**Kick-off: four-flipper underwater swimming robot**

Our research group needs a turtle-like swimming robot for its own experiments on flipper propulsion. No robot we can hire lets us command each flipper separately. The lab's prototype workshop will build five a year. One technician assembles each by hand, and there will be no mould tooling.

**Swimming**
- It has four flippers, each commanded on its own. They beat through 35° either side of their middle, at 0.5 to 2 Hz.
- Flippers are the only propulsion. They must drive it in any level direction without turning first, change its heading, and make it dive and climb. Each flipper's thrust must point anywhere up to 60° above or below level.
- It reports depth and attitude.

**Water**
- Outdoor, lined freshwater pool, 2 m deep, IP68.
- If power fails it must rise by itself, with no more than 30 g of lift. It should right itself when tipped.

**Size and handling**
- With the flippers moving, it stays inside a 750 mm circle.
- It weighs at most 3 kg out of the water, so one person can lift it in.
- It stands upright on a flat floor between runs.
- A flipper tip must survive a 30 N knock against a wall or a hand.

**Power and poolside equipment**
- 0.3 hours of swimming at an average of 20 W, on a 7.4 V system.
- The existing poolside case stands 5 m away. It has an RS-485 line, an on switch, a latching stop button and a charger for two lithium cells. The robot must work with all four.
- The stop button, or a cut cable, must stop every drive.
- Getting it ready for the next swim must not mean opening anything sealed.

**Service**
- A damaged flipper drive is changed at the poolside with hand tools, also without opening anything sealed.

**Design reasoning**

## What the pool asks

- **Pressure:** 2 m of water is 1,000 × 9.81 × 2 = 19.6 kPa.
- **Beat:** ±35° at 2 Hz peaks at 2π × 2 × 35 = 440°/s.
- **Knock:** 30 N at a flipper's tip, from any side.
- **Mass:** a robot of 3 kg that barely floats displaces about 3 litres. Every dense part has to be carried by foam or enclosed air.

## A flipper that steers and dives

| Flipper hinge | Servos | Result |
|---|---|---|
| Level, along the rim | 4 | Shifting the beat's middle by 60° aims the thrust up or down. All its forces lie in an upright plane through the centre, so it can't change heading. |
| Upright | 4 | Sweeps like a fish's tail and steers, but pushes only level. It can't dive. |
| Upright, on a pod that tilts | 8 | Does both. Chosen. |

Each beating paddle pushes the robot away from its tip. With the pods raised it dives; with them lowered it climbs.

Tilt runs from −90° to +70° and stroke ±60°. That leaves 25° to bias a ±35° beat, which moves the thrust line 188 × sin 25° = 79 mm off the centre and turns the robot.

Two turtle-like pairs on a long body would push mainly fore and aft. Four legs at 90° round a disc push along four headings, and neighbours combine for any direction between.

The deck is Ø230. The tilt axis lies 150 mm from the centre, the stroke axis 38 mm further out and the tip another 124 mm. The paddle's upper tip corner swings widest, at 318 mm.

## Energy aboard, orders from the poolside

Eight servos at rated torque take about 8 × 1.63 = 13 A. Fed through 5 m of cable with a 0.74 V drop, each power core would need 0.0175 × 10 × 13 / 0.74 = 3.1 mm². Such a cable would drag on a robot with a few grams of lift.

So a 7.4 V, 1 Ah battery goes aboard. The tether has six 0.1 mm² cores in a neutrally buoyant jacket: the RS-485 pair, ground, on, run and charge. The servo rail is live only while the stop button closes the run core and the controller agrees. Charging goes through the tether at up to 0.5 A. It is slow, but the lid stays on.

## Torque at the two axes

One waterproof servo type serves all eight axes: 1.0 N·m rated, 3.2 N·m stalled, 600°/s unloaded at 7.4 V.

- **Stroke:** with a drag coefficient of 2, the 67 mm high blade needs ½ × 1,000 × 2 × 0.067 × 7.68² × (0.124⁴ − 0.024⁴)/4 = 0.23 N·m at the peak of a 2 Hz beat. At 440°/s a 460°/s servo of the same stall torque would have only about 3.2 × (1 − 440/460) = 0.14 N·m left, and would hold ±35° to about 1.9 Hz. The 600°/s servo has 3.2 × (6.2/7.4 − 440/600) = 0.33 N·m left even at the battery's 6.2 V cut-off.
- **Current:** at equal efficiency it grows with speed, from the slower servo's 1.25 A at rated torque and 4 A stalled to 1.25 × 600/460 = 1.63 A and 4 × 600/460 = 5.2 A. Eight stalled servos take 42 A, within the battery's 50 A. That overloads the 30 A main fuse, and two on one leg put 10.4 A through its 10 A fuse and plug, but the controller cuts the servos off after two seconds. The maker's figures must confirm these currents before the servos are ordered.
- **Tilt:** holding pod and flipper level in air takes about 0.1 N·m.

A sideways knock puts 30 × 0.162 = 4.9 N·m across the tilt axis. On the servo alone, its output shaft would take all of that in bending. A pin and bush in the paddle's plane, 57 mm from the horn, turn it into a pair of 86 N forces.

## Paddle and root

The polypropylene paddle tapers from 7 mm at the root to 2.5 mm at the tip. Its neck, 23 × 6.8 mm and 114 mm from the tip, sees 30 × 114 / (23 × 6.8²/6) = 19 MPa, against a yield of about 30 MPa. Across two bolt holes it could reach 30 × 124.5 / ((23 − 6.4) × 7²/6) = 28 MPa if the bracket's cheeks relieve it little, so the knock test must cover them.

The knock makes 3.7 N·m at the stroke axis or, from above or below, 4.9 N·m at the tilt axis. Both exceed the servo's stall torque of 3.2 N·m, so a test must show that it yields before its gears suffer. The stroke axis has no second bearing, so a knock from above or below also bends its servo's output shaft with 30 × 0.124 = 3.7 N·m. The printed bracket's cheeks are only 2.45 mm thick, and 1.45 mm behind the nuts. Shaft and bracket need the same test.

## Keeping water out

Apart from the sealed servos, only the box is dry; the pods flood. A 2 mm O-ring in a 1.5 mm deep groove is squeezed 25%, and the screws stand outside it. The lid's 4 mm top over an 84 mm span sees 0.287 × 0.0196 × 84²/4² = 2.5 MPa.

Water can creep along a cable's cores as well as past its jacket. Each of the six cables is therefore cast in resin inside a smooth Ø6.5 tube, on which its gland seals. A relief valve lets out gas from a failing battery and takes a vacuum pump for proving the seals.

## The cable across the tilt joint

Both servo leads end in a potted sleeve on the pod, so neither flexes. One Ø4 cable crosses the joint, in a slack loop of 185 mm. A guide with a bell mouth keeps the bending away from the resin. The loop's tightest bend is estimated at 30 mm.

The cable plugs into a splice pot under the deck. The pots' solid tips reach 35 mm below the keel ring, about 9 mm lower than the plugs, and serve as feet.

## Floating, only just

Two 5 mm discs, 8 mm apart, clamp the pod mounts and hold a foam core between them. The deck's 198 cm³ of acrylic weighs about 38 g in water; in aluminium it would weigh about 340 g. A 150 g stainless weight on a stud under the keel ring sets lift and level.

## Pieces, materials and processes

At five a year everything is made without moulds.

| Pieces | Material | Process and what it asks |
|---|---|---|
| Deck, keel ring | Acrylic | Laser-cut flat; small holes drilled |
| Mounts, pods, brackets, pots, sleeves, tray, stand, clamp | PA12 | Powder printing; pockets open, so powder blows out |
| Idler links | Aluminium 5052-H32 | Laser-cut, bush seat reamed, anodised |
| Paddles | PP | Milled in one set-up; one face stays flat |
| Box, lid | ABS | Milled; the cutter leaves smooth seal faces |
| Floats | Foam | Cut from sheet; top float's edge milled |
| Trim weight | Stainless 316 | Turned |
| Water block tubes | ABS | Sawn from tube |
| Controller board | FR4 | Four-layer board |

Servos, glands, valve, round plugs, pins, bushes, battery and depth sensor are bought. The inertial sensor is on the board.

## Building and swapping

The box is screwed to the deck from below. Core float, mounts and keel ring follow, then the bolts and the potted pots. Each leg is built on the bench and offered sideways to its mount. Board, tray and battery go in last, before the lid.

A leg comes off with one plug and six screws: four at the horn, two at the idler link.

## Check against the brief

| Target | Verdict |
|---|---|
| 750 mm circle | Met: 637 mm |
| 3 kg | Met on estimate: 1.95 kg allowed for the main parts; all pieces add up to about 2.2 kg without cables |
| Thrust 60° up and down | Met: +70°, −90° |
| ±35° up to 2 Hz | Met on paper: at 2 Hz the servo has 0.33 N·m for the 0.23 N·m needed, even at 6.2 V |
| Any direction, heading, dive, climb | To be tested |
| 0.3 h at 20 W | Not shown yet: 20 × 0.3 = 6 Wh is 81% of the battery's nominal 7.4 Wh. An aged battery must deliver it before the 6.2 V cut-off, or a larger one is needed |
| 2 m, IP68 | To be tested, by vacuum and then by soaking |
| Outdoor use | Open: PP and ABS age in sunlight, so UV-stabilised grades must be specified |
| Rises, at most 30 g of lift | To be tested; about 15 g estimated, trimmed by the weight. At 2 m, 3% shrinkage of the half litre of foam would take all of it, so the foam's stiffness must be checked |
| Rights itself | To be tested. With the pods raised about 40°, buoyancy acts only about 7 mm above the centre of mass, so it rights gently. More height would need more foam on top. |
| 30 N knock | To be tested; the paddle's neck holds by calculation; its bolt holes, the bracket and the servos' gears and shafts are the doubt |
| Stands on a flat floor | To be tested. The pods must first be raised 30° or more to keep their cables off the ground, and with the power off only the servos' gear friction holds them there |
| Poolside case, stop, closed-lid charging | To be tested on the first robot; the circuit provides for each of them. The 5 m tether is too short: with the case 5 m away, a 2 m dive takes √(5² + 2²) = 5.4 m, plus slack |
| Depth and attitude | Met: both sensors fitted. At 2 m the pressure is 1.013 + 0.196 = 1.21 bar absolute; the MS5837-02BA reads up to 2 bar, though its full accuracy is specified only up to 1.2 bar |
| Poolside leg change | Met: the box stays shut |
| Five a year, no moulds | Met |

design.py (build123d, millimetres) builds the pieces and their assembly, and ends with product, the parts list, where each made piece names the folder of its shop programs. Its other words: bodies: what moves as one, the first standing still; joins: how the copies of a body hold; joints: a tree, each at 0 in the pose drawn; lifted: off the floor for this move; cables: drawn only; order: each copy with the way it comes from, and how far; show: about six seconds of the product at work; in_place: wound, tied or threaded where it sits; yearly: how many are made in a year; spec: the ratings, loads, sizes and flows of such a product; drives: what moves each axis; balances: it walks, flies, swims or balances. Part 1 of 3:

FILE: design.py
"""Four-flipper swimming robot: a round deck with a sealed box, and four pods that tilt and sweep their paddles."""
import math

from build123d import *


# ---------------------------------------------------------------- pose
HEADINGS = (-90, 0, 90, 180)  # legs 1 to 4: green, blue, yellow, red
TILTS = (37, 45, 39, 49)  # pods above level
STROKES = (-4, -14, 6, -5)  # paddles off their middle
TILT_DOWN, TILT_UP, STROKE_MOST = -90, 70, 60

# ---------------------------------------------------------------- fasteners
M3, M3_PITCH, M3_CLOSE, M3_CLEAR = 3, 0.5, 3.2, 3.4
M4, M4_CLEAR = 4, 4.5
BUTTON = {M3: (5.7, 1.65, 2), M4: (7.6, 2.2, 2.5)}  # ISO 7380: head across, head high, key
NUT = {M3: (5.5, 2.4, 4), M4: (7, 3.2, 5)}  # ISO 10511: flats, hexagon high, whole height
WASHER = {M3: (3.2, 7, 0.5), M4: (4.3, 9, 0.8)}  # ISO 7089: bore, outside, thickness
HEAD_ROOM, WASHER_ROOM = 6.2, 7.4  # round an M3 button head, and round its washer
INSERT_D, INSERT_L, INSERT_HOLE = 4, 5.7, 7  # M3 heat-set insert and the depth of its hole
TAPPING_D, TAPPING_L, TAPPING_HEAD, TAPPING_PILOT, TAPPING_HOLE = 2.9, 9.5, (5.5, 2.4), 2.3, 8
SHORT, MEDIUM, LONG, THROUGH, BOLT_L = 6, 8, 12, 16, 30  # the four M3 lengths and the M4 bolt
STANDOFF_L, STANDOFF_STUD, STANDOFF_AF = 8, 6, 5.5  # hexagon long; both threads; across flats
LEAD_IN, PRINT_PLAY = 0.4, 0.2  # chamfer at a seat's mouth; play on each side of what goes into a sintered seat

# ---------------------------------------------------------------- standard-size servo, 25-tooth spline, and its round horn
SERVO_L, SERVO_W, SERVO_AXIS = 40.4, 20, 10.1  # case; output from the case's centre
SERVO_DOWN, SERVO_UP, SERVO_COLLAR_D, SERVO_COLLAR_H = 26.7, 10, 13, 1.6  # from the ears' underside
GEAR_COVER_D, GEAR_COVER_X = 10, -8
EARS_L, EARS_W, EAR_T, EAR_PITCH = 54.5, 20, 2.5, (49.5, 10)
EYELET_D, EYELET_BORE, EYELET_T = 5.6, 3.1, 0.4
OUTLET_L, OUTLET_Z = 5.6, 4  # the lead's flat boot: long, and above the case's bottom
OUTLET_ROOT, OUTLET_NECK, OUTLET_TIP = (5.8, 4, 1.6), (4.8, 3.4), (4.2, 3.2)  # wide and high; its root's length
SPLINE_D, SPLINE_ROOT, SPLINE_H, SPLINE_TEETH, SPLINE_THREAD = 5.9, 5.4, 3.8, 25, 5.5
HORN_D, HORN_T, HORN_HUB_D, HORN_HUB_H, HORN_WEB, HORN_PCD = 20, 2.5, 9, 2.5, 1.6, 14
SPLINE_TOP = SERVO_UP + SERVO_COLLAR_H + SPLINE_H
HORN_FACE = SPLINE_TOP + HORN_WEB
EAR_HOLES = [(sx * EAR_PITCH[0] / 2 - SERVO_AXIS, sy * EAR_PITCH[1] / 2) for sx in (-1, 1) for sy in (-1, 1)]

# ---------------------------------------------------------------- deck and keel ring
DISC_D, DISC_T, DISC_GAP = 230, 5, 8
KEEL_BORE, KEEL_HUB, KEEL_SPOKE = 150, 44, 14
WEIGHT_D, WEIGHT_H, WEIGHT_CHAMFER = 45, 12, 1  # changed or turned down to leave 5 to 20 g of lift
WEIGHT_R, WEIGHT_TURN = 24, 210  # on a spoke, opposite the tether, so that the robot hangs level
KEEL_TOP, KEEL_BOTTOM = -DISC_T - DISC_GAP, -2 * DISC_T - DISC_GAP
WEIGHT_Z = KEEL_BOTTOM - WASHER[M4][2] - NUT[M4][2] - WEIGHT_H  # under the nut that makes its bolt a fixed stud
SLOT_R, SLOT_W = 96, 8  # arcs that pass the leg cables and the tape bands
DECK_SLOT, KEEL_SLOT = (-54, -26), (-70, -26)  # degrees from each leg
BOLT_R, BOLT_Y = 103, 15
CORE_D, CORE_HOLE, KEY_HOLE, WINDOW_PLAY = 184, 10, 8, 0.05
BAND_T, BAND_ANGLE, RIM_BAND_AT, KEEL_BAND_AT = 0.8, 7, -33, -62
BAND_LOOP = 5  # room for the cable under a band

# ---------------------------------------------------------------- pod
PIVOT_R, PIVOT_Z = 150, -DISC_T - DISC_GAP / 2
STROKE_X, STROKE_SEAT = 38, 13  # stroke axis from the tilt axis; its servo's ears
POD_IN, POD_OUT, POD_HALF, POD_BOTTOM, POD_TOP, POD_EDGE, POD_BLEND = -7, 56, 13, -16.2, 14, 1.5, 1
TILT_SEAT = -POD_HALF - SERVO_DOWN
WING_IN, WING_OUT, WING_NOSE = -18, 38, 9  # the tilt servo's housing
POCKET_PLAY = 0.4  # round the case and under it, so that only the ears bear
POCKET_L, POCKET_W = SERVO_L + 2 * POCKET_PLAY, SERVO_W + 2 * POCKET_PLAY
LEAD_SLOT, BOOT_SLOT = 5, (2, 6.4)  # the way for a servo's lead, and for its boot's root: long, wide
WINDOW_X, WINDOW_Z, WINDOW = 17, -3, (16, 14)
CLEVIS_W, CLEVIS_R = 5.6, 6.3
PIN_D, PIN_L, PIN_HEAD, PIN_PLAY = 4, 24, (6, 1), 0.04  # ISO 2341 A, in the middle of h11
PIN_SEAT = -POD_HALF + POCKET_PLAY + PIN_HEAD[1] + PRINT_PLAY  # its head is sunk in the floor of the tilt servo's pocket

# ---------------------------------------------------------------- splice sleeve under each pod's wing
SLEEVE_X, SLEEVE_Y, SLEEVE_Z, SLEEVE_D, SLEEVE_WALL = (8, 40), -21, -25, 13, 1.6
SLEEVE_NOSE, SLEEVE_TIP_D = 6, 6
SLEEVE_WEB, SLEEVE_FOOT = (15, 5), (7, 3)  # where the web begins, and its width; the foot's width and thickness
SLEEVE_SCREW, SLEEVE_PEG, PEG = (34, -31), 18, (3, 2)  # the peg's x, its diameter and height
SLEEVE_JOINT, STROKE_LANE, POD_CABLE_LANE = 25, 2.4, 2  # where the cores are soldered; the two cables in its mouth, off its axis
# The guide turns the pod's cable along its loop, away from the paddle: how far it turns, on what radius, and how far that turn dips under the pod
GUIDE_TURN, GUIDE_BEND, GUIDE_DIP = 70, 14, 40
GUIDE_D, GUIDE_THROAT, GUIDE_RIB = 9, 9, (18, 3)  # its tube; the straight part of the bore; the rib's root on the sleeve and its thickness
BELL_L, BELL_R = 8, 30  # the bell mouth lets the cable bend no tighter than 8 diameters
SADDLE_D, SADDLE_W, TIE_SQUEEZE = 6, 5.2, 0.2  # the groove in which a tie presses the cable into the guide
TIE_W, TIE_T, TIE_HEAD = 2.5, 1, (5, 3.6, 4.7)

# ---------------------------------------------------------------- pod mount and idler link, from the tilt axis
RIM_X = DISC_D / 2 - PIVOT_R
MOUNT_FACE, MOUNT_H, MOUNT_HUB_D = -22.5, 2 * DISC_T + DISC_GAP, 24
MOUNT_KNEE, MOUNT_HEEL = -44, (-32, -45)
MOUNT_LEAVES = -32  # where the head parts from the rim
RELIEF_R, RELIEF_Y = 31, (-27, -11)  # hollow in the head, in which the tilt servo's lead swings round the axis
ARM_T, HORN_RECESS = 4.8, 2
ARM_IN, ARM_OUT = TILT_SEAT - HORN_FACE + HORN_RECESS, TILT_SEAT - HORN_FACE - ARM_T
TONGUE_IN, TONGUE_Y = -57, (-42, 25)
LINK_T, LINK_Y, LINK_EYE, LINK_NECK, LINK_ROOT = 3, -1.3, 5.5, 3.5, (-34, -24)
LINK_SCREW_X, LINK_SCREW_Z = -29, 4.5
BUSH_BORE, BUSH_D, BUSH_L, BUSH_FLANGE, BUSH_T = 4, 5.5, 4, 9.5, 0.75

# ---------------------------------------------------------------- paddle and root bracket, from the stroke axis
PADDLE_T, PADDLE_TIP_T = 7, 2.5  # thick at the neck, which bears a 30 N knock on the tip
PADDLE_CORNER, PADDLE_NOTCH = 14, 14
PADDLE_TIP, PADDLE_HEEL, PADDLE_ROOT = 124, 24, -13
PADDLE_TOP, PADDLE_BOTTOM, PADDLE_STEP = 58, -9, 35
PADDLE_HOLES = ((-0.5, 53), (-8.5, 53), (-0.5, 43))
FOOT_Z, FOOT_GRIP = STROKE_SEAT + HORN_FACE, 3
POST_X, POST_W, POST_TOP, POST_PLAY, NUT_POCKET = (-15.5, 4), 12.2, 61, 0.3, 1
TOE_X, TOE_DROP, TOE_R = 19, 4.5, 2.5
FOOT_SCREWS = (0, 180)  # on the horn's hole circle, under the paddle

# ---------------------------------------------------------------- sealed box
BOX_W, BOX_CORNER, BOX_H, LID_H = 100, 3, 35, 18
BOX_FLOOR, BOX_ROOM, BOX_ROOM_R = 4, 88, 18
BOX_SCREW = 44.5
LEDGE_Z, WELL_D = 10, 86
CORD_D, GROOVE_W, GROOVE_H, GROOVE_LINE = 2, 2.7, 1.5, 94  # face seal for a 106 x 2 O-ring
GROOVE_R = BOX_ROOM_R + (GROOVE_LINE - BOX_ROOM) / 2
SPIGOT_H, SPIGOT_PLAY, SPIGOT_T, LID_TOP, LID_GRIP = 2, 0.2, 1.8, 4, 6
LID_ROOM = BOX_ROOM - 2 * (SPIGOT_PLAY + SPIGOT_T)
LID_ROOM_R = BOX_ROOM_R - SPIGOT_PLAY - SPIGOT_T
GLAND_Y, GLAND_Z = 15, 17
GLAND_D, GLAND_PITCH, GLAND_THREAD, GLAND_AF, GLAND_HEX, GLAND_H = 12, 1.5, 7, 15, 5, 21  # M12 x 1.5
GLAND_BORE, GLAND_SEAL, SEAL_AT, SEAL_SQUEEZE = 7.2, (10, 7), 11, 0.8  # its rubber seal: across and long, where it begins, and how much closer than the tube
# Legs 1 to 4, tether, depth sensor. A leg's cable leaves by the next face of the box and runs back along the rim.
GLAND_PORTS = [(h + 90, -GLAND_Y) for h in HEADINGS] + [(HEADINGS[1], GLAND_Y), (HEADINGS[0], GLAND_Y)]
BLOCK_D, BLOCK_WALL, BLOCK_L = 6.5, 0.5, GLAND_THREAD + GLAND_H  # the water block that is cast on each cable, and on which its gland seals
JACKET_BOND = 14  # so much of a cable's jacket lies in the resin, in water block and splice pot
VALVE_PORT, VALVE_CAP, VALVE_BORE = (HEADINGS[3], GLAND_Y), (13, 13), 4  # relief valve in a seventh port: its cap across and high

# ---------------------------------------------------------------- board and battery
BOARD_W, BOARD_CORNER, BOARD_T, BOARD_HOLE, BOARD_SCREW = 80, 7, 1.6, 3.2, 34
BOARD_TOP = LEDGE_Z + BOARD_T
LEG_SOCKET, TETHER_SOCKET, SENSOR_SOCKET = (17.7, 9.7, 9.4), (13.9, 4.5, 6), (9.9, 4.5, 6)  # JST VH, JST PH
SOCKET_WALL, SOCKET_FLOOR, PLUG_GRIP, PLUG_TIGHT = 0.6, 2, 5, 0.04
POWER_SOCKET, POWER_WALL, POWER_KEY, POWER_DEPTH, POWER_GRIP = (15.6, 8.2, 16), 1, 2.5, 8, 14  # XT60 with a signal contact
LEG_SOCKETS_AT = ((16.5, -28, 0), (3, 28, 180), (-16.5, 28, 180), (-3, -28, 0))  # legs 1 to 4; x, y, turn: by the gland that they serve
TETHER_SOCKET_AT, SENSOR_SOCKET_AT, POWER_WIRES_AT = (20.5, 28, 180), (-21, -28, 0), (-36, -5.5, 90)
# Poles: how many, their pitch, their row off the socket's middle, and the wire across.
LEG_POLES, TETHER_POLES, SENSOR_POLES, POWER_POLES = (4, 3.96, 0.35, 1.4), (6, 2, 0.55, 1), (4, 2, 0.55, 1), (2, 7.2, 0, 3.5)
VH_HOLE, VH_PEG = 1.7, (-7.44, 3.75, 1.45)  # the keying peg's x, y and hole
POWER_HOLE, SIGNAL_HOLE, SIGNAL_D = 2.4, 0.8, 1  # the thermistor's wire lies between the two heavy ones
PACK_LEAD_Y, PACK_LEAD_Z = 5.5, 2  # where the wires leave the battery's end
BATTERY, CUSHION = (58, 34, 14), (34, 18, 2)
TRAY_Z, TRAY_T, TRAY_FENCE, TRAY_WALL, TRAY_PLAY, TRAY_ARM = BOARD_TOP + STANDOFF_L, 3, 5, 1.6, 0.3, 7
STRAP_W, STRAP_T = 12, 1

# ---------------------------------------------------------------- floats
FLOAT_W, FLOAT_CUT, FLOAT_BLEND, FLOAT_H, FLOAT_EDGE = 96, 13, 5, 18, 2
PAD_X, PAD_W, PAD_H, PAD_HOLE = (88, 121), 44, 15, 10
CUBE, CUBE_AT = (22, 22, 20), (81, 38)
WEDGE_T, WEDGE_Y = 25, -25
WEDGE_OUTLINE = ((93, 0), (103, 0), (110, 31), (86, 43), (66, 38), (53, 22), (53, 0), (78, 0), (78, 16), (83, 20), (93, 18))

# ---------------------------------------------------------------- splice pots and the pods' plugs, under the keel ring
POT_X, POT_W, POT_CORNER, POT_WALL, POT_ROOM = (97, 126), 18, 6, 1.6, 22
POT_FLANGE_T, POT_FLANGE_W = 4, 13
POT_TIP, POT_TIP_D, POT_TIP_CORNER = (113, 8, -35), 10, 4  # the robot is set down on these four tips
JOINT, ENTRY_HEADING = (112, 0, -10), 155  # where the leg cable's line meets the socket's
JACKET_END = 6  # the leg cable is stripped from here on
COLLAR_ROOM, COLLAR_WALL, COLLAR_LIP = (8, 6), 1.2, 2  # the resin's bore round the jacket, at both ends; the lip that fits the cable
COLLAR_L = JACKET_END + JACKET_BOND + COLLAR_LIP
PLUG_HEADING, PLUG_FALL, SOCKET_ROOT, SOCKET_SEAT = 60, 12, 4, 16  # the plug leaves the pot aslant, on a boss that runs between these two
ROUND_D, ROUND_THREAD, ROUND_PITCH, ROUND_NUT = 15, 12, 1, 12  # round four-pole connector, M12 x 1; its nut's length
ROUND_BARREL, ROUND_FLANGE_T, ROUND_SPIGOT, ROUND_NOSE, ROUND_KEY = (10, 7), 2, 8, (8, 7), 1.2
ROUND_PIN, ROUND_PCD, ROUND_CUP, ROUND_COLLAR = (1.5, 5), 4.4, 3, (10.6, 2)
ROUND_NECK, ROUND_GRIP, ROUND_BOOT = (9, 4), (12, 16), (6, 10)  # each across and long
ROUND_FACE = ROUND_FLANGE_T + ROUND_SPIGOT  # where plug and socket meet, from the socket's seat
ROUND_END = ROUND_FACE + ROUND_COLLAR[1] + ROUND_NECK[1] + ROUND_GRIP[1] + ROUND_BOOT[1]

# ---------------------------------------------------------------- depth sensor, tether clamp, cables
STAND_R, STAND_AT, STAND_W, STAND_LEAN = 85, -45, 11, 22
STAND_POST, STAND_H, STAND_TOE = (-11, -3), 22, 9
STAND_SCREW = sum(STAND_POST) / 2
SENSOR_D, SENSOR_L, SENSOR_SEAT, SENSOR_PORT = 7, 20, 8, 3
CLAMP_AT, CLAMP_TURN, CLAMP, CLAMP_SCREW = (94, 46), 60, (12, 21, 9), 6.5
CLAMP_GRIP, CLAMP_SQUEEZE = 5.4, 0.7  # under the screws' heads; off the tether's height
CABLE_D, POD_CABLE_D, LEAD_D = 4.5, 4, 3  # tether, leg and sensor cables; the pods' four-core cables; three-core servo leads
LEAD_BEND = 3 * LEAD_D
CORE_BEND = 7  # the radius that single wires are laid to

LOW = (Align.CENTER, Align.CENTER, Align.MIN)
HIGH = (Align.CENTER, Align.CENTER, Align.MAX)


def polar(radius, angle):
    return radius * math.cos(math.radians(angle)), radius * math.sin(math.radians(angle))


def corners(half):
    return [(sx * half, sy * half) for sx, sy in ((1, 1), (-1, 1), (-1, -1), (1, -1))]


def pole_places(poles):
    count, pitch, row, _ = poles
    return [(pitch * (n - (count - 1) / 2), row) for n in range(count)]


def side(y):
    """The upright plane at y, with x and z as its axes; it looks toward -y."""
    return Plane.XZ.offset(-y)


WEIGHT_AT = polar(WEIGHT_R, WEIGHT_TURN)
BOLTS = [tuple(Vector(BOLT_R, y).rotate(Axis.Z, h))[:2] for h in HEADINGS for y in (-BOLT_Y, BOLT_Y)]
STAND_PLACE = Rot(0, 0, STAND_AT) * Pos(STAND_R, 0) * Rot(0, 0, 90)
STAND_HOLE = tuple((STAND_PLACE * Pos(STAND_SCREW, 0)).position)[:2]
SENSOR_PLACE = Pos(STAND_TOE, 0, 0) * Rot(0, -STAND_LEAN, 0)
CLAMP_PLACE = Pos(*CLAMP_AT) * Rot(0, 0, CLAMP_TURN)
CLAMP_HOLES = [tuple((CLAMP_PLACE * Pos(0, y)).position)[:2] for y in (-CLAMP_SCREW, CLAMP_SCREW)]
ENTRY_PLACE = Pos(JOINT) * Rot(0, 0, ENTRY_HEADING) * Rot(0, 90, 0)
PLUG_PLACE = Pos(JOINT) * Rot(0, 0, PLUG_HEADING) * Rot(0, 90 + PLUG_FALL, 0) * Pos(0, 0, SOCKET_SEAT)
SLEEVE_AXIS = Pos(0, SLEEVE_Y, SLEEVE_Z)
MOUTH_PLACE = SLEEVE_AXIS * Pos(SLEEVE_X[1], 0) * Rot(-GUIDE_DIP, 0, 0)
GUIDE_PLACE = MOUTH_PLACE * Pos(0, POD_CABLE_LANE + GUIDE_BEND) * Rot(0, 0, GUIDE_TURN) * Pos(0, -GUIDE_BEND)
TIE_PLACE = GUIDE_PLACE * Pos(GUIDE_THROAT / 2, (SADDLE_D - POD_CABLE_D) / 2 + TIE_SQUEEZE) * Rot(0, 90, 0)
PACK_Z = TRAY_Z + TRAY_T
# The battery's plug and socket lie on a cushion on top of it, above the box's rim, where fingers get round them.
POWER_PLACE = Plane((-POWER_SOCKET[2] / 2, POWER_WIRES_AT[1], PACK_Z + BATTERY[2] + CUSHION[2] + POWER_SOCKET[1] / 2), x_dir=(0, 1, 0), z_dir=(1, 0, 0)).location
DECK_Z = -KEEL_BOTTOM - POT_TIP[2]
*GLAND_PLACES, VALVE_PLACE = [Rot(0, 0, h) * Pos(BOX_W / 2, y, GLAND_Z) * Rot(0, 90, 0) for h, y in (*GLAND_PORTS, VALVE_PORT)]
TILT_SERVO = Plane((0, TILT_SEAT, 0), x_dir=(-1, 0, 0), z_dir=(0, -1, 0)).location
STROKE_SERVO = Pos(STROKE_X, 0, STROKE_SEAT)


# ================================================================ made pieces
def rim_slots(span):
    with BuildSketch() as slots:
        for heading in HEADINGS:
            SlotArc(Edge.make_circle(SLOT_R, start_angle=heading + span[0], end_angle=heading + span[1]), SLOT_W)
    return slots.sketch


def make_deck():
    with BuildPart() as deck:
        Cylinder(DISC_D / 2, DISC_T, align=LOW)
        extrude(rim_slots(DECK_SLOT), amount=DISC_T, dir=(0, 0, 1), mode=Mode.SUBTRACT)
        with Locations(*BOLTS):
            Hole(M4_CLEAR / 2)
        with Locations(*corners(BOX_SCREW), STAND_HOLE, *CLAMP_HOLES):
            Hole(M3_CLEAR / 2)
    return deck.part


def keel_windows():
    with BuildSketch() as windows:
        Circle(KEEL_BORE / 2)
        Circle(KEEL_HUB / 2, mode=Mode.SUBTRACT)
        with PolarLocations(0, 2, WEIGHT_TURN, 180):
            Rectangle(DISC_D, KEEL_SPOKE, mode=Mode.SUBTRACT)
        fillet(windows.vertices(), 5)
    return windows.sketch


def make_keel_ring():
    with BuildPart() as ring:
        Cylinder(DISC_D / 2, DISC_T, align=LOW)
        extrude(keel_windows(), amount=DISC_T, dir=(0, 0, 1), mode=Mode.SUBTRACT)
        extrude(rim_slots(KEEL_SLOT), amount=DISC_T, dir=(0, 0, 1), mode=Mode.SUBTRACT)
        with Locations(*BOLTS, WEIGHT_AT):
            Hole(M4_CLEAR / 2)
        with Locations(STAND_HOLE):  # lets a key and the screw through to the sensor stand
            Hole(WASHER_ROOM / 2)
    return ring.part


def make_trim_weight():
    with BuildPart() as weight:
        Cylinder(WEIGHT_D / 2, WEIGHT_H, align=LOW)
        chamfer(weight.edges().filter_by(GeomType.CIRCLE), WEIGHT_CHAMFER)
        Hole(M4_CLEAR / 2)
    return weight.part


def make_core_float():
    """Foam between deck and keel ring"""
    with BuildPart() as core:
        Cylinder(CORE_D / 2, DISC_GAP, align=LOW)
        with BuildSketch():  # room for the screws' heads
            with Locations(*corners(BOX_SCREW)):
                Circle(KEY_HOLE / 2)
            with Locations(WEIGHT_AT):
                Circle(CORE_HOLE / 2)
            SlotCenterPoint(Vector(STAND_HOLE) + Vector(STAND_HOLE).normalized() * CORE_HOLE, STAND_HOLE, CORE_HOLE)
        extrude(amount=DISC_GAP, mode=Mode.SUBTRACT)
    return core.part


def make_window_float():
    """Fills a window of the keel ring flush, so that the underside is flat and takes no air down with it"""
    window = max(keel_windows().faces(), key=lambda face: face.center().X + face.center().Y)
    with BuildPart() as filler:
        with BuildSketch():
            add(window)
            offset(amount=-WINDOW_PLAY)
            with Locations((BOX_SCREW, BOX_SCREW)):  # lets a key through to the box's screw
                Circle(KEY_HOLE / 2, mode=Mode.SUBTRACT)
        extrude(amount=DISC_T)
    return filler.part


def make_pod_mount():
    """A tongue between the discs, a head that seats on their rim, and the arm that takes the tilt servo's horn."""
    with BuildPart() as mount:
        with BuildSketch(Plane.XY.offset(-MOUNT_H / 2)):
            Polygon((MOUNT_FACE, LINK_Y), (RIM_X - 5, LINK_Y), (RIM_X - 5, MOUNT_LEAVES), MOUNT_HEEL,
                    (MOUNT_HEEL[0] + MOUNT_HEEL[1] - ARM_OUT, ARM_OUT), (0, ARM_OUT), (0, ARM_IN),
                    (MOUNT_FACE + MOUNT_KNEE - ARM_IN, ARM_IN), (MOUNT_FACE, MOUNT_KNEE), align=None)
            with Locations((-PIVOT_R, 0)):
                Circle(DISC_D / 2 + 0.1, mode=Mode.SUBTRACT)
        extrude(amount=MOUNT_H, dir=(0, 0, 1))
        with BuildSketch(Plane.XY.offset(-DISC_GAP / 2)):  # tongue
            Polygon((RIM_X + 2, TONGUE_Y[0]), (RIM_X + 2, LINK_Y), (RIM_X - 1, LINK_Y), (RIM_X - 4, TONGUE_Y[1]), (TONGUE_IN, TONGUE_Y[1]),
                    (TONGUE_IN, TONGUE_Y[0] + RIM_X + 2 - TONGUE_IN), align=None)
        extrude(amount=DISC_GAP, dir=(0, 0, 1))
        with BuildSketch(side(RELIEF_Y[1])):  # way for the tilt servo's lead
            Circle(RELIEF_R)
        extrude(amount=RELIEF_Y[1] - RELIEF_Y[0], mode=Mode.SUBTRACT)
        with BuildSketch(side(ARM_IN)):
            Circle(MOUNT_HUB_D / 2)
        extrude(amount=ARM_IN - ARM_OUT)
        with Locations(side(ARM_IN)):
            Cylinder(HORN_D / 2 + PRINT_PLAY, HORN_RECESS, align=LOW, mode=Mode.SUBTRACT)  # pilot for the horn
            Cone(HORN_D / 2 + PRINT_PLAY + LEAD_IN, HORN_D / 2 + PRINT_PLAY, LEAD_IN, align=LOW, mode=Mode.SUBTRACT)
        with Locations(side(ARM_OUT)):
            Hole(HEAD_ROOM / 2, ARM_T + 1)
            with PolarLocations(HORN_PCD / 2, 4, 45):
                Hole(M3_CLEAR / 2, ARM_T + 1)
        with Locations(*[(BOLT_R - PIVOT_R, y) for y in (-BOLT_Y, BOLT_Y)]):
            Hole(M4_CLEAR / 2)
        with BuildSketch(side(LINK_Y)):
            with Locations(*[(LINK_SCREW_X, z) for z in (-LINK_SCREW_Z, LINK_SCREW_Z)]):
                Circle(INSERT_D / 2)
        extrude(amount=INSERT_HOLE, mode=Mode.SUBTRACT)
    return mount.part


def make_idler_link():
    """Carries the tilt axis in the paddle's plane, opposite the horn. Its neck is cut down to pass the stroke servo's ear."""
    half = MOUNT_H / 2
    with BuildPart() as link:
        with BuildSketch() as outline:
            Polygon((LINK_ROOT[0], -half), (LINK_ROOT[1], -half), (LINK_ROOT[1] + 7, -LINK_EYE), (0, -LINK_EYE), (0, LINK_NECK),
                    (LINK_ROOT[1] + 9, LINK_NECK), (LINK_ROOT[1], half), (LINK_ROOT[0], half), align=None)
            Circle(LINK_EYE)
            fillet(outline.vertices().filter_by_position(Axis.X, LINK_ROOT[0], -1), 2)
        extrude(amount=LINK_T)
        Hole(BUSH_D / 2)
        with Locations(*[(LINK_SCREW_X, z) for z in (-LINK_SCREW_Z, LINK_SCREW_Z)]):
            Hole(M3_CLEAR / 2)
    return link.part


def make_pod():
    """Holds the stroke servo upright and the tilt servo on its side. It floods and drains through the window and the leads' slots."""
    floor = STROKE_SEAT - SERVO_DOWN - POCKET_PLAY
    with BuildPart() as pod:
        with BuildSketch(side(POD_HALF)) as holder:
            with Locations((POD_IN, POD_BOTTOM)):
                Rectangle(POD_OUT - POD_IN, POD_TOP - POD_BOTTOM, align=Align.MIN)
            chamfer(holder.vertices(), POD_EDGE)
        extrude(amount=2 * POD_HALF)
        fillet(pod.edges().group_by(Axis.Y)[-1], POD_BLEND)
        with BuildSketch(side(-POD_HALF + 2 * POCKET_PLAY + POD_EDGE)) as wing:
            Polygon((WING_IN, -WING_NOSE), (WING_IN - POD_BOTTOM - WING_NOSE, POD_BOTTOM), (WING_OUT, POD_BOTTOM), (WING_OUT, POD_TOP),
                    (WING_IN + POD_TOP - WING_NOSE, POD_TOP), (WING_IN, WING_NOSE), align=None)
            chamfer(wing.vertices().group_by(Axis.X)[-1], POD_EDGE)
        extrude(amount=SERVO_DOWN + 2 * POCKET_PLAY + POD_EDGE)
        with Locations(STROKE_SERVO):  # stroke servo: pocket, seat of the ears, way for the lead
            with Locations((-SERVO_AXIS, 0, floor - STROKE_SEAT)):
                Box(POCKET_L, POCKET_W, POD_TOP - floor, align=LOW, mode=Mode.SUBTRACT)
            with Locations((-SERVO_AXIS + 0.5, 0)):
                Box(EARS_L + 3, POCKET_W, POD_TOP, align=LOW, mode=Mode.SUBTRACT)
            with Locations((EARS_L / 2 - SERVO_AXIS, 0, floor - STROKE_SEAT)):
                Box(EARS_L - SERVO_L + 2, LEAD_SLOT, POD_TOP - floor, align=LOW, mode=Mode.SUBTRACT)
            with Locations((SERVO_L / 2 - SERVO_AXIS, 0, floor - STROKE_SEAT)):
                Box(2 * BOOT_SLOT[0], BOOT_SLOT[1], POD_TOP - floor, align=LOW, mode=Mode.SUBTRACT)
        with Locations(TILT_SERVO):  # tilt servo: pocket, way for the lead
            with Locations((-SERVO_AXIS, 0)):
                Box(POCKET_L, POCKET_W, SERVO_DOWN + POCKET_PLAY, align=HIGH, mode=Mode.SUBTRACT)
            with Locations((EARS_L / 2 - SERVO_AXIS, 0)):
                Box(EARS_L - SERVO_L + 2, LEAD_SLOT, SERVO_DOWN + POCKET_PLAY, align=HIGH, mode=Mode.SUBTRACT)
            with Locations((SERVO_L / 2 - SERVO_AXIS, 0)):
                Box(2 * BOOT_SLOT[0], BOOT_SLOT[1], SERVO_DOWN + POCKET_PLAY, align=HIGH, mode=Mode.SUBTRACT)
        with Locations(STROKE_SERVO, TILT_SERVO):
            with Locations(*EAR_HOLES):
                Cylinder(TAPPING_PILOT / 2, TAPPING_HOLE, align=HIGH, mode=Mode.SUBTRACT)
        with BuildSketch(side(CLEVIS_W / 2)):  # the idler link swings in this slot
            Circle(CLEVIS_R)
            Polygon((POD_IN - 1, POD_BOTTOM - 1), (CLEVIS_R + 2, POD_BOTTOM - 1), (CLEVIS_R + 2, 0), (LINK_NECK + 1, 0), (0.5, STROKE_SEAT),
                    (0.5, POD_TOP + 1), (POD_IN - 1, POD_TOP + 1), align=None)
        extrude(amount=CLEVIS_W, mode=Mode.SUBTRACT)
        with BuildSketch(side(POD_HALF)):
            Circle(PIN_D / 2)
        extrude(amount=2 * POD_HALF, mode=Mode.SUBTRACT)
        with Locations(side(PIN_SEAT)):  # seat of the idler pin's head, which the tilt servo shuts in
            Cylinder(PIN_HEAD[0] / 2 + PRINT_PLAY, 2 * PIN_HEAD[1], align=LOW, mode=Mode.SUBTRACT)
        with Locations((*SLEEVE_SCREW, POD_BOTTOM)):  # the splice sleeve's screw and peg
            Cylinder(TAPPING_PILOT / 2, TAPPING_L - SLEEVE_FOOT[1] + 1, align=LOW, mode=Mode.SUBTRACT)
        with Locations((SLEEVE_PEG, SLEEVE_Y, POD_BOTTOM)):
            Cylinder(PEG[0] / 2 + PRINT_PLAY, PEG[1] + 0.5, align=LOW, mode=Mode.SUBTRACT)
        with BuildSketch(side(POD_HALF)):
            with Locations((WINDOW_X, WINDOW_Z)):
                RectangleRounded(*WINDOW, 1)
        extrude(amount=POD_HALF, mode=Mode.SUBTRACT)
    return pod.part


def sleeve_form(wall):
    """The splice sleeve's bottle shape, or the room in it."""
    start, shoulder = SLEEVE_X[0] + 2 * wall, SLEEVE_X[0] + SLEEVE_NOSE + wall
    with BuildPart() as form:
        with BuildSketch(Plane(SLEEVE_AXIS)):
            Polygon((start, 0), (SLEEVE_X[1], 0), (SLEEVE_X[1], SLEEVE_D / 2 - wall), (shoulder, SLEEVE_D / 2 - wall), (start, SLEEVE_TIP_D / 2), align=None)
        revolve(axis=Axis(SLEEVE_AXIS.position, (1, 0, 0)))
    return form.part


def make_splice_sleeve():
    """Both servos' leads are soldered to the pod's cable in it. The tilt lead is a push fit in its nose, so it holds the resin when it is filled mouth up.
    The pod's cable is tied down in a guide beside the mouth and flexes only beyond it, in a bell mouth, so it lies still where it leaves the resin."""
    bore, end = POD_CABLE_D / 2 + PRINT_PLAY, GUIDE_THROAT + BELL_L
    lip = bore + BELL_R - math.sqrt(BELL_R ** 2 - BELL_L ** 2)
    with BuildPart() as sleeve:
        add(sleeve_form(0))
        with Locations((SLEEVE_WEB[0], SLEEVE_Y, POD_BOTTOM)):
            Box(WING_OUT - SLEEVE_WEB[0], SLEEVE_WEB[1], POD_BOTTOM - SLEEVE_Z, align=(Align.MIN, Align.CENTER, Align.MAX))
        with BuildSketch(Plane.XY.offset(POD_BOTTOM)):  # foot
            SlotCenterPoint((SLEEVE_SCREW[0], (SLEEVE_SCREW[1] + SLEEVE_Y - SLEEVE_WEB[1] / 2) / 2), SLEEVE_SCREW, SLEEVE_FOOT[0])
            with Locations(SLEEVE_SCREW):
                Circle(M3_CLOSE / 2, mode=Mode.SUBTRACT)
        extrude(amount=-SLEEVE_FOOT[1])
        with Locations((SLEEVE_PEG, SLEEVE_Y, POD_BOTTOM)):
            Cylinder(PEG[0] / 2, PEG[1], align=LOW)
        chamfer(sleeve.edges().sort_by(Axis.Z)[-1], LEAD_IN)
        with BuildSketch(Plane(MOUTH_PLACE)):  # rib out to the guide
            along = [tuple((MOUTH_PLACE.inverse() * GUIDE_PLACE * Pos(x, GUIDE_D / 2 - 1)).position)[:2] for x in (0, end - 1)]
            Polygon((-GUIDE_RIB[0], SLEEVE_D / 2 - 1), (0, SLEEVE_D / 2 - 1), *along, align=None)
        extrude(amount=GUIDE_RIB[1] / 2, both=True)
        with BuildSketch(Plane(GUIDE_PLACE)) as guide:
            with BuildLine():
                Polyline((end, lip), (end, GUIDE_D / 2), (0, GUIDE_D / 2), (0, bore), (GUIDE_THROAT, bore))
                TangentArc((GUIDE_THROAT, bore), (end, lip), tangent=(1, 0))
            make_face()
            fillet([v for v in guide.vertices() if abs(v.X - GUIDE_THROAT) > 1], LEAD_IN)
        revolve(axis=Axis(GUIDE_PLACE.position, Plane(GUIDE_PLACE).x_dir))
        with BuildSketch(Plane(TIE_PLACE)):  # way for the tie, round the saddle and through the rib
            Circle(SADDLE_D / 2 + 1.5 * TIE_T)
            with Locations((0, -SADDLE_D / 2)):
                Circle(GUIDE_D / 2 + TIE_T)
            Circle(SADDLE_D / 2, mode=Mode.SUBTRACT)
            Rectangle(SADDLE_D + TIE_T, SADDLE_D, align=(Align.CENTER, Align.MAX))
        extrude(amount=SADDLE_W / 2, both=True, mode=Mode.SUBTRACT)
        add(sleeve_form(SLEEVE_WALL), mode=Mode.SUBTRACT)
        with Locations(SLEEVE_AXIS * Rot(0, 90, 0)):
            Cylinder(LEAD_D / 2, SLEEVE_JOINT, align=LOW, mode=Mode.SUBTRACT)
    return sleeve.part


def make_root_bracket():
    """Stands on the stroke servo's horn, its toe over the horn's rim. The paddle is bolted between the post's cheeks; hexagon pockets keep the nuts from turning."""
    floor, rim = PADDLE_STEP - POST_PLAY, HORN_D / 2 + 0.5
    with BuildPart() as bracket:
        with BuildSketch(side(POST_W / 2)) as profile:
            Polygon((POST_X[0], FOOT_Z), (rim, FOOT_Z), (rim + TOE_DROP, FOOT_Z - TOE_DROP), (TOE_X, FOOT_Z - TOE_DROP), (TOE_X, FOOT_Z + 0.5),
                    (rim + 2, floor), (POST_X[1], floor), (POST_X[1], POST_TOP), (POST_X[0], POST_TOP), align=None)
            fillet([v for v in profile.vertices() if v.X > rim + 1 or v.Y > POST_TOP - 1], TOE_R)
        extrude(amount=POST_W)
        with Locations((PADDLE_ROOT - POST_PLAY, 0, floor)):
            Box(PADDLE_TIP, PADDLE_T + POST_PLAY, POST_TOP, align=(Align.MIN, Align.CENTER, Align.MIN), mode=Mode.SUBTRACT)
        with BuildSketch(side(POST_W / 2)):
            with Locations(*PADDLE_HOLES):
                Circle(M3_CLOSE / 2)
        extrude(amount=POST_W, mode=Mode.SUBTRACT)
        with BuildSketch(side(POST_W / 2)):
            with Locations(*PADDLE_HOLES):
                RegularPolygon((NUT[M3][0] + POST_PLAY) / 2, 6, major_radius=False)
        extrude(amount=NUT_POCKET, mode=Mode.SUBTRACT)
        with Locations((0, 0, FOOT_Z)):
            Cylinder(HEAD_ROOM / 2, 2, align=LOW, mode=Mode.SUBTRACT)  # the horn screw's head is the pilot
        with Locations(*[(*polar(HORN_PCD / 2, a), floor) for a in FOOT_SCREWS]):
            CounterBoreHole(M3_CLOSE / 2, HEAD_ROOM / 2, floor - FOOT_Z - FOOT_GRIP)
    return bracket.part


def make_paddle():
    """One face is flat; the other slopes from the bracket to the tip."""
    with BuildPart() as paddle:
        with BuildSketch() as blade:
            Polygon((PADDLE_ROOT, PADDLE_STEP), (PADDLE_HEEL, PADDLE_STEP), (PADDLE_HEEL, PADDLE_BOTTOM), (PADDLE_TIP, PADDLE_BOTTOM),
                    (PADDLE_TIP, PADDLE_TOP), (PADDLE_ROOT, PADDLE_TOP), align=None)
            fillet(blade.vertices().group_by(Axis.X)[1].sort_by(Axis.Y)[-1], PADDLE_NOTCH)
            fillet([v for v in blade.vertices() if v.X > PADDLE_TIP - 1 or v.Y < PADDLE_BOTTOM + 1], PADDLE_CORNER)
            fillet(blade.vertices().group_by(Axis.X)[0], 1.5)
        extrude(amount=PADDLE_T)
        with BuildSketch(side(PADDLE_TOP)):
            Polygon((POST_X[1], PADDLE_T), (PADDLE_TIP, PADDLE_TIP_T), (PADDLE_TIP, PADDLE_T), align=None)
        extrude(amount=PADDLE_TOP - PADDLE_BOTTOM, dir=(0, -1, 0), mode=Mode.SUBTRACT)
        with Locations(*PADDLE_HOLES):
            Hole(M3_CLOSE / 2)
    return paddle.part


def box_outline():
    with BuildSketch() as outline:
        RectangleRounded(BOX_W, BOX_W, BOX_CORNER)
    return outline.sketch


def make_box():
    """The dry room. Its screws stand in the corners, outside the seal."""
    with BuildPart() as box:
        extrude(box_outline(), amount=BOX_H)
        with BuildSketch(Plane.XY.offset(BOX_H)):
            RectangleRounded(BOX_ROOM, BOX_ROOM, BOX_ROOM_R)
        extrude(amount=LEDGE_Z - BOX_H, mode=Mode.SUBTRACT)
        with Locations((0, 0, BOX_FLOOR)):
            Cylinder(WELL_D / 2, LEDGE_Z - BOX_FLOOR, align=LOW, mode=Mode.SUBTRACT)
        with BuildSketch(Plane.XY.offset(BOX_H)):
            RectangleRounded(GROOVE_LINE + GROOVE_W, GROOVE_LINE + GROOVE_W, GROOVE_R + GROOVE_W / 2)
            RectangleRounded(GROOVE_LINE - GROOVE_W, GROOVE_LINE - GROOVE_W, GROOVE_R - GROOVE_W / 2, mode=Mode.SUBTRACT)
        extrude(amount=-GROOVE_H, mode=Mode.SUBTRACT)
        with Locations(*[(x, y, z) for x, y in corners(BOX_SCREW) for z in (INSERT_HOLE + 1, BOX_H)]):
            Cylinder(INSERT_D / 2, INSERT_HOLE + 1, align=HIGH, mode=Mode.SUBTRACT)
        with Locations(*[(x, y, LEDGE_Z) for x, y in corners(BOARD_SCREW)]):
            Cylinder(INSERT_D / 2, INSERT_HOLE, align=HIGH, mode=Mode.SUBTRACT)
        with Locations(*GLAND_PLACES, VALVE_PLACE):
            Cylinder(GLAND_D / 2, GLAND_THREAD, align=HIGH, mode=Mode.SUBTRACT)
    return box.part


def make_lid():
    with BuildPart() as lid:
        extrude(box_outline(), amount=LID_H)
        with BuildSketch():  # spigot
            RectangleRounded(BOX_ROOM - 2 * SPIGOT_PLAY, BOX_ROOM - 2 * SPIGOT_PLAY, BOX_ROOM_R - SPIGOT_PLAY)
        extrude(amount=-SPIGOT_H)
        chamfer(lid.edges().group_by(Axis.Z)[0], LEAD_IN)
        with BuildSketch(Plane.XY.offset(-SPIGOT_H)):
            RectangleRounded(LID_ROOM, LID_ROOM, LID_ROOM_R)
        extrude(amount=SPIGOT_H + LID_H - LID_TOP, mode=Mode.SUBTRACT)
        with Locations(*[(x, y, LID_H) for x, y in corners(BOX_SCREW)]):
            CounterBoreHole(M3_CLEAR / 2, WASHER_ROOM / 2, LID_H - LID_GRIP)
    return lid.part


def make_board():
    with BuildPart() as board:
        with BuildSketch():
            RectangleRounded(BOARD_W, BOARD_W, BOARD_CORNER)
            with Locations(*corners(BOARD_SCREW)):
                Circle(BOARD_HOLE / 2, mode=Mode.SUBTRACT)
            with Locations(*[Location((x, y), turn) for x, y, turn in LEG_SOCKETS_AT]):
                with Locations(*pole_places(LEG_POLES)):
                    Circle(VH_HOLE / 2, mode=Mode.SUBTRACT)
                with Locations(VH_PEG[:2]):
                    Circle(VH_PEG[2] / 2, mode=Mode.SUBTRACT)
            with Locations(Location(POWER_WIRES_AT[:2], POWER_WIRES_AT[2])):
                Circle(SIGNAL_HOLE / 2, mode=Mode.SUBTRACT)
                with Locations(*pole_places(POWER_POLES)):
                    Circle(POWER_HOLE / 2, mode=Mode.SUBTRACT)
        extrude(amount=BOARD_T)
    return board.part


def make_battery_tray():
    """Stands over the board on its four standoffs"""
    room = (BATTERY[0] + 2 * TRAY_PLAY, BATTERY[1] + 2 * TRAY_PLAY)
    with BuildPart() as tray:
        with BuildSketch():
            for x, y in corners(BOARD_SCREW):
                root = (math.copysign(room[0] / 2 - TRAY_ARM / 2 + 1, x), math.copysign(room[1] / 2 - TRAY_ARM / 2, y))
                SlotCenterPoint(((x + root[0]) / 2, (y + root[1]) / 2), (x, y), TRAY_ARM)
        extrude(amount=TRAY_T)
        with BuildSketch():
            RectangleRounded(room[0] + 2 * TRAY_WALL, room[1] + 2 * TRAY_WALL, 3)
        extrude(amount=TRAY_T + TRAY_FENCE)
        with Locations((0, 0, TRAY_T)):
            Box(*room, TRAY_FENCE, align=LOW, mode=Mode.SUBTRACT)
        with GridLocations(1, BATTERY[1] + 2 * TRAY_WALL * 2, 1, 2):  # notches for the strap
            Box(STRAP_W + 1, 4 * TRAY_WALL, TRAY_T + TRAY_FENCE, align=LOW, mode=Mode.SUBTRACT)
        with Locations((room[0] / 2, PACK_LEAD_Y, TRAY_T)):  # notch for the battery's wires
            Box(4 * TRAY_WALL, POWER_POLES[1] + POWER_POLES[-1] + 2, TRAY_FENCE, align=LOW, mode=Mode.SUBTRACT)
        with Locations(*corners(BOARD_SCREW)):
            Hole(M3_CLEAR / 2)
    return tray.part


def make_top_float():
    """The cut corners leave the lid's screws free."""
    with BuildPart() as top:
        with BuildSketch() as outline:
            Rectangle(FLOAT_W, FLOAT_W)
            chamfer(outline.vertices(), FLOAT_CUT)
            fillet(outline.vertices(), FLOAT_BLEND)
        extrude(amount=FLOAT_H)
        fillet(top.edges().group_by(Axis.Z)[-1], FLOAT_EDGE)
    return top.part


def make_pad_float():
    with BuildPart() as pad:
        with BuildSketch():
            with Locations((sum(PAD_X) / 2, 0)):
                RectangleRounded(PAD_X[1] - PAD_X[0], PAD_W, 2)
            with Locations(*[(BOLT_R, y) for y in (-BOLT_Y - PAD_HOLE / 2, BOLT_Y + PAD_HOLE / 2)]):  # notches for the bolts
                SlotCenterToCenter(PAD_HOLE, PAD_HOLE, rotation=90, mode=Mode.SUBTRACT)
        extrude(amount=PAD_H)
    return pad.part


def make_cube_float():
    with BuildPart() as cube:
        with BuildSketch():
            RectangleRounded(CUBE[0], CUBE[1], 2)
        extrude(amount=CUBE[2])
    return cube.part


def make_wedge_float():
    """Stands on two feet, astride the leg cable."""
    with BuildPart() as wedge:
        with BuildSketch() as outline:
            Polygon(*WEDGE_OUTLINE, align=None)
            fillet(outline.vertices(), 1.5)
        extrude(amount=WEDGE_T)
    return wedge.part


def pot_form(wall, depth):
    """The splice pot's taper, or the room in it, down to that depth."""
    top, share = Vector(sum(POT_X) / 2, 0), depth / -POT_TIP[2]
    sizes = ((POT_X[1] - POT_X[0], POT_TIP_D), (POT_W, POT_TIP_D), (POT_CORNER, POT_TIP_CORNER))
    with BuildPart() as form:
        for down in (0, share):
            long, wide, corner = (start + (end - start) * down for start, end in sizes)
            with BuildSketch(Pos(top + (Vector(POT_TIP) - top) * down)):
                RectangleRounded(long - 2 * wall, wide - 2 * wall, corner - wall)
        loft()
    return form.part


def collar_form(wall, length):
    """The room for the resin round the leg cable's jacket, or with a wall its collar. It widens toward the pot, so that the air rises out."""
    with BuildPart() as form:
        with Locations(ENTRY_PLACE):
            Cone(COLLAR_ROOM[0] / 2 + wall, COLLAR_ROOM[1] / 2 + wall, length, align=LOW)
    return form.part


def make_splice_pot():
    """Hangs under each mount and holds the socket for its pod's plug. The socket's flange and the leg cable, a push fit in its collar's lip, close the only two holes,
    so it holds the resin when it is filled from the top. Its solid tip stands lower than the plug."""
    with BuildPart() as pot:
        add(pot_form(0, -POT_TIP[2]))
        with Locations(PLUG_PLACE):  # seat of the socket
            Cylinder(ROUND_D / 2, SOCKET_SEAT - SOCKET_ROOT, align=HIGH)
        add(collar_form(COLLAR_WALL, COLLAR_L))
        with BuildSketch():
            with Locations((BOLT_R, 0)):
                SlotCenterToCenter(2 * BOLT_Y, POT_FLANGE_W, rotation=90)
            with Locations(*[(BOLT_R, y) for y in (-BOLT_Y, BOLT_Y)]):
                Circle(M4_CLEAR / 2, mode=Mode.SUBTRACT)
        extrude(amount=-POT_FLANGE_T)
        add(pot_form(POT_WALL, POT_ROOM), mode=Mode.SUBTRACT)
        with Locations(PLUG_PLACE):
            Cylinder(ROUND_BARREL[0] / 2 + PRINT_PLAY, SOCKET_SEAT - SOCKET_ROOT + 1, align=HIGH, mode=Mode.SUBTRACT)
        add(collar_form(0, JACKET_END + JACKET_BOND), mode=Mode.SUBTRACT)
        with Locations(ENTRY_PLACE):
            Cylinder(CABLE_D / 2, COLLAR_L, align=LOW, mode=Mode.SUBTRACT)
    return pot.part


def make_block_tube():
    """The shell of a cable's water block; the gland seals on its smooth outside"""
    with BuildPart() as tube:
        Cylinder(BLOCK_D / 2, BLOCK_L, align=LOW)
        Hole(BLOCK_D / 2 - BLOCK_WALL)
    return tube.part


def make_sensor_stand():
    """A post screwed to the deck, and a leaning barrel in which the depth sensor looks down at its port."""
    reach = SENSOR_SEAT + SENSOR_L - 1
    with BuildPart() as stand:
        with Locations(SENSOR_PLACE):
            Cylinder(STAND_W / 2, 2 * reach)
        with BuildSketch(side(STAND_W / 2 - 1)):
            Polygon((STAND_POST[0], 0), (STAND_POST[1], 0), (STAND_POST[1], STAND_H / 2), (STAND_POST[1] + 5, STAND_H - 5), (STAND_POST[1], STAND_H), (STAND_POST[0], STAND_H), align=None)
        extrude(amount=STAND_W - 2)
        split(bisect_by=Plane.XY, keep=Keep.TOP)
        with Locations(SENSOR_PLACE * Pos(0, 0, SENSOR_SEAT)):
            Cylinder(SENSOR_D / 2 + PRINT_PLAY, 2 * SENSOR_L, align=LOW, mode=Mode.SUBTRACT)
            Cylinder(SENSOR_PORT / 2, SENSOR_PORT, align=HIGH, mode=Mode.SUBTRACT)
            with Locations(Location((0, 0, -SENSOR_PORT), (90, 0, 0))):
                Cylinder(SENSOR_PORT / 2 + 0.2, 2 * STAND_W, mode=Mode.SUBTRACT)
        with Locations((STAND_SCREW, 0)):
            Cylinder(INSERT_D / 2, INSERT_HOLE + 1, align=LOW, mode=Mode.SUBTRACT)
    return stand.part

def make_tether_clamp():
    """Screwed down onto the deck, it squeezes the tether by a sixth and takes its pull off the gland"""
    with BuildPart() as clamp:
        with BuildSketch(Plane.YZ):
            Rectangle(CLAMP[1], CLAMP[2], align=(Align.CENTER, Align.MIN))
            SlotOverall(2 * (CABLE_D - CLAMP_SQUEEZE), CABLE_D, rotation=90, mode=Mode.SUBTRACT)
        extrude(amount=CLAMP[0] / 2, both=True)
        with Locations(*[(0, y, CLAMP[2]) for y in (-CLAMP_SCREW, CLAMP_SCREW)]):
            CounterBoreHole(M3_CLEAR / 2, HEAD_ROOM / 2, CLAMP[2] - CLAMP_GRIP)
    return clamp.part


# ================================================================ bought pieces
def make_servo_case():
    with BuildPart() as case:
        with BuildSketch(Plane.XY.offset(-SERVO_DOWN)):
            with Locations((-SERVO_AXIS, 0)):
                RectangleRounded(SERVO_L, SERVO_W, 1.5)
        extrude(amount=SERVO_DOWN + SERVO_UP)
        chamfer(case.edges().group_by(Axis.Z)[-1], 1.2)
        for z in (OUTLET_Z + 2.5 - SERVO_DOWN, -2):  # gasketed seams between bottom cover, middle case and top cover
            with BuildSketch(Plane.XY.offset(z)):
                with Locations((-SERVO_AXIS, 0)):
                    Rectangle(SERVO_L + 1, SERVO_W + 1)
                    RectangleRounded(SERVO_L - 0.6, SERVO_W - 0.6, 1.2, mode=Mode.SUBTRACT)
            extrude(amount=0.5, mode=Mode.SUBTRACT)
        with BuildSketch():
            with Locations((-SERVO_AXIS, 0)):
                RectangleRounded(EARS_L, EARS_W, 1.5)
        extrude(amount=EAR_T)
        with Locations(*EAR_HOLES):  # fitted eyelets
            with Locations((0, 0, EAR_T)):
                Cylinder(EYELET_D / 2, EYELET_T, align=LOW)
            Cylinder(EYELET_BORE / 2, EAR_T + EYELET_T, align=LOW, mode=Mode.SUBTRACT)
        with Locations((0, 0, SERVO_UP)):
            Cylinder(SERVO_COLLAR_D / 2, SERVO_COLLAR_H, align=LOW)
            with Locations((GEAR_COVER_X, 0)):
                Cylinder(GEAR_COVER_D / 2, SERVO_COLLAR_H, align=LOW)
        with Locations((0, 0, SERVO_UP + SERVO_COLLAR_H)):
            Cylinder(SPLINE_D / 2 + 0.05, SPLINE_H, align=HIGH, mode=Mode.SUBTRACT)
        end = Plane((SERVO_L / 2 - SERVO_AXIS, 0, OUTLET_Z - SERVO_DOWN), x_dir=(0, 1, 0), z_dir=(1, 0, 0))
        with Locations(end):  # the lead's boot
            Box(*OUTLET_ROOT, align=LOW)
        for along, size in ((OUTLET_ROOT[2], OUTLET_NECK), (OUTLET_L, OUTLET_TIP)):
            with BuildSketch(end.offset(along)):
                RectangleRounded(*size, 1)
        loft()
    return case.part


def spline_outline(play):
    points = [polar((SPLINE_ROOT if k % 2 else SPLINE_D) / 2 + play, 180 * k / SPLINE_TEETH) for k in range(2 * SPLINE_TEETH)]
    with BuildSketch(Plane.XY.offset(SPLINE_TOP)) as teeth:
        Polygon(*points, align=None)
    return teeth.sketch


def make_servo_output():
    with BuildPart() as output:
        extrude(spline_outline(0), amount=-SPLINE_H)
        with Locations((0, 0, SPLINE_TOP - SPLINE_H)):
            Cylinder(SPLINE_D / 2, SPLINE_H, align=HIGH)
        with Locations((0, 0, SPLINE_TOP)):
            Hole(M3 / 2, SPLINE_THREAD)
    return output.part


def make_servo_horn():
    with BuildPart() as horn:
        with Locations((0, 0, HORN_FACE)):
            Cylinder(HORN_D / 2, HORN_T, align=HIGH)
            Cylinder(HORN_HUB_D / 2, HORN_T + HORN_HUB_H, align=HIGH)
            Hole(M3_CLEAR / 2)
            with PolarLocations(HORN_PCD / 2, 4):
                Hole(M3 / 2)
        extrude(spline_outline(0.01), amount=-SPLINE_H, mode=Mode.SUBTRACT)
    return horn.part


def make_idler_pin():
    with BuildPart() as pin:
        Cylinder((PIN_D - PIN_PLAY) / 2, PIN_L, align=HIGH)
        Cylinder(PIN_HEAD[0] / 2, PIN_HEAD[1], align=LOW)
        ends = pin.edges().filter_by(GeomType.CIRCLE).sort_by(Axis.Z)
        chamfer([ends[0], ends[-1]], 0.5)
    return pin.part


def make_bush():
    with BuildPart() as bush:
        with Locations((0, 0, BUSH_T)):
            Cylinder(BUSH_D / 2, BUSH_L, align=HIGH)
        chamfer(bush.edges().sort_by(Axis.Z)[0], 0.3)
        Cylinder(BUSH_FLANGE / 2, BUSH_T, align=LOW)
        Hole(BUSH_BORE / 2)
    return bush.part


def make_screw(d, length):
    across, high, key = BUTTON[d]
    with BuildPart() as screw:
        with BuildSketch(Plane.XZ):
            with BuildLine():
                Polyline((0.4 * across / 2, high), (0, high), (0, -length), (0.38 * d, -length), (d / 2, 0.12 * d - length), (d / 2, 0), (across / 2, 0), (across / 2, 0.15 * high))
                RadiusArc((across / 2, 0.15 * high), (0.4 * across / 2, high), -0.55 * across)
            make_face()
        revolve(axis=Axis.Z)
        with BuildSketch(Plane.XY.offset(high)):
            RegularPolygon(key / 2, 6, major_radius=False)
        extrude(amount=-0.65 * high, mode=Mode.SUBTRACT)
    return screw.part


def make_tapping_screw():
    across, high = TAPPING_HEAD
    with BuildPart() as screw:
        with BuildSketch(Plane.XZ):
            Polygon((0, -TAPPING_L), (0.3, -TAPPING_L), (TAPPING_D / 2, 0.8 * TAPPING_D - TAPPING_L), (TAPPING_D / 2, 0), (across / 2, 0),
                    (across / 2, 0.6 * high), (across / 3, high), (0, high), align=None)
        revolve(axis=Axis.Z)
        with Locations((0, 0, high)):  # cross recess
            Box(TAPPING_D, 0.7, high / 2, align=HIGH, mode=Mode.SUBTRACT)
            Box(0.7, TAPPING_D, high / 2, align=HIGH, mode=Mode.SUBTRACT)
    return screw.part


def make_nut(d):
    flats, hexagon, high = NUT[d]
    with BuildPart() as nut:
        with BuildSketch():
            RegularPolygon(flats / 2, 6, major_radius=False)
        extrude(amount=hexagon)
        Cylinder(0.47 * flats, high, align=LOW)
        chamfer(nut.edges().group_by(Axis.Z)[-1], 0.4)
        Hole(d / 2)
    return nut.part


def make_washer(d):
    bore, across, thick = WASHER[d]
    with BuildPart() as washer:
        Cylinder(across / 2, thick, align=LOW)
        Hole(bore / 2)
    return washer.part


def make_insert():
    with BuildPart() as insert:
        Cylinder(INSERT_D / 2, INSERT_L, align=HIGH)
        Hole(M3 / 2)
    return insert.part


def make_standoff():
    with BuildPart() as standoff:
        Cylinder(0.59 * STANDOFF_AF, STANDOFF_L, align=LOW)
        chamfer(standoff.edges().filter_by(GeomType.CIRCLE), 0.08 * STANDOFF_AF)  # turned ends, which cut the hexagon's corners
        with BuildSketch():
            RegularPolygon(STANDOFF_AF / 2, 6, major_radius=False, rotation=30)
        extrude(amount=STANDOFF_L, mode=Mode.INTERSECT)
        with Locations((0, 0, STANDOFF_L)):
            Cylinder(M3 / 2, STANDOFF_STUD, align=HIGH, mode=Mode.SUBTRACT)
        Cylinder(M3 / 2 - 0.65 * M3_PITCH, 1.5 * M3_PITCH, align=HIGH)  # undercut
        with Locations((0, 0, -1.5 * M3_PITCH)):
            Cylinder(M3 / 2, STANDOFF_STUD - 1.5 * M3_PITCH, align=HIGH)
        chamfer(standoff.edges().group_by(Axis.Z)[0], 0.6 * M3_PITCH)
    return standoff.part


def make_gland():
    """Body, sealing ring and dome nut, drawn tight."""
    with BuildPart() as gland:
        Cylinder(GLAND_D / 2, GLAND_THREAD, align=HIGH)
        Cylinder(0.48 * GLAND_AF, GLAND_H, align=LOW)
        fillet(gland.edges().sort_by(Axis.Z)[-1], 3.5)
        for z, high in ((1, GLAND_HEX - 1), (GLAND_HEX + 1, 0.35 * GLAND_H)):
            with BuildSketch(Plane.XY.offset(z)):
                RegularPolygon(GLAND_AF / 2, 6, major_radius=False)
            extrude(amount=high)
        with Locations((0, 0, SEAL_AT)):
            Cylinder(GLAND_SEAL[0] / 2, GLAND_SEAL[1], align=LOW, mode=Mode.SUBTRACT)
        Hole(GLAND_BORE / 2)
    return gland.part


def make_gland_seal():
    """The dome nut squeezes it onto the water block."""
    with BuildPart() as seal:
        with Locations((0, 0, SEAL_AT)):
            Cylinder(GLAND_SEAL[0] / 2, GLAND_SEAL[1], align=LOW)
            Hole((BLOCK_D - SEAL_SQUEEZE) / 2)
    return seal.part


def make_relief_valve():
    """Lets out the gas of a failing battery. With its cap unscrewed it takes a hand vacuum pump, which proves the seals before a swim"""
    with BuildPart() as valve:
        Cylinder(GLAND_D / 2, GLAND_THREAD, align=HIGH)
        Cylinder(VALVE_CAP[0] / 2, VALVE_CAP[1], align=LOW)
        chamfer(valve.edges().sort_by(Axis.Z)[-1], 1)
        Cylinder(0.48 * GLAND_AF, 1, align=LOW)  # sealing ring
        with BuildSketch(Plane.XY.offset(1)):
            RegularPolygon(GLAND_AF / 2, 6, major_radius=False)
        extrude(amount=GLAND_HEX - 1)
        Cylinder(VALVE_BORE / 2, GLAND_THREAD, align=HIGH, mode=Mode.SUBTRACT)  # up to the poppet
        with Locations(Location((0, 0, (GLAND_HEX + VALVE_CAP[1]) / 2), (90, 0, 0))):
            Cylinder(VALVE_BORE / 4, VALVE_CAP[0] + 1, mode=Mode.SUBTRACT)  # vents behind it
    return valve.part


def make_o_ring():
    """As it lies in the box's groove."""
    with BuildPart() as ring:
        with BuildSketch(mode=Mode.PRIVATE) as line:
            RectangleRounded(GROOVE_LINE, GROOVE_LINE, GROOVE_R)
        with BuildSketch(Plane.XZ):
            with Locations((GROOVE_LINE / 2, 0)):
                Circle(CORD_D / 2)
        sweep(path=line.wire())
    return ring.part
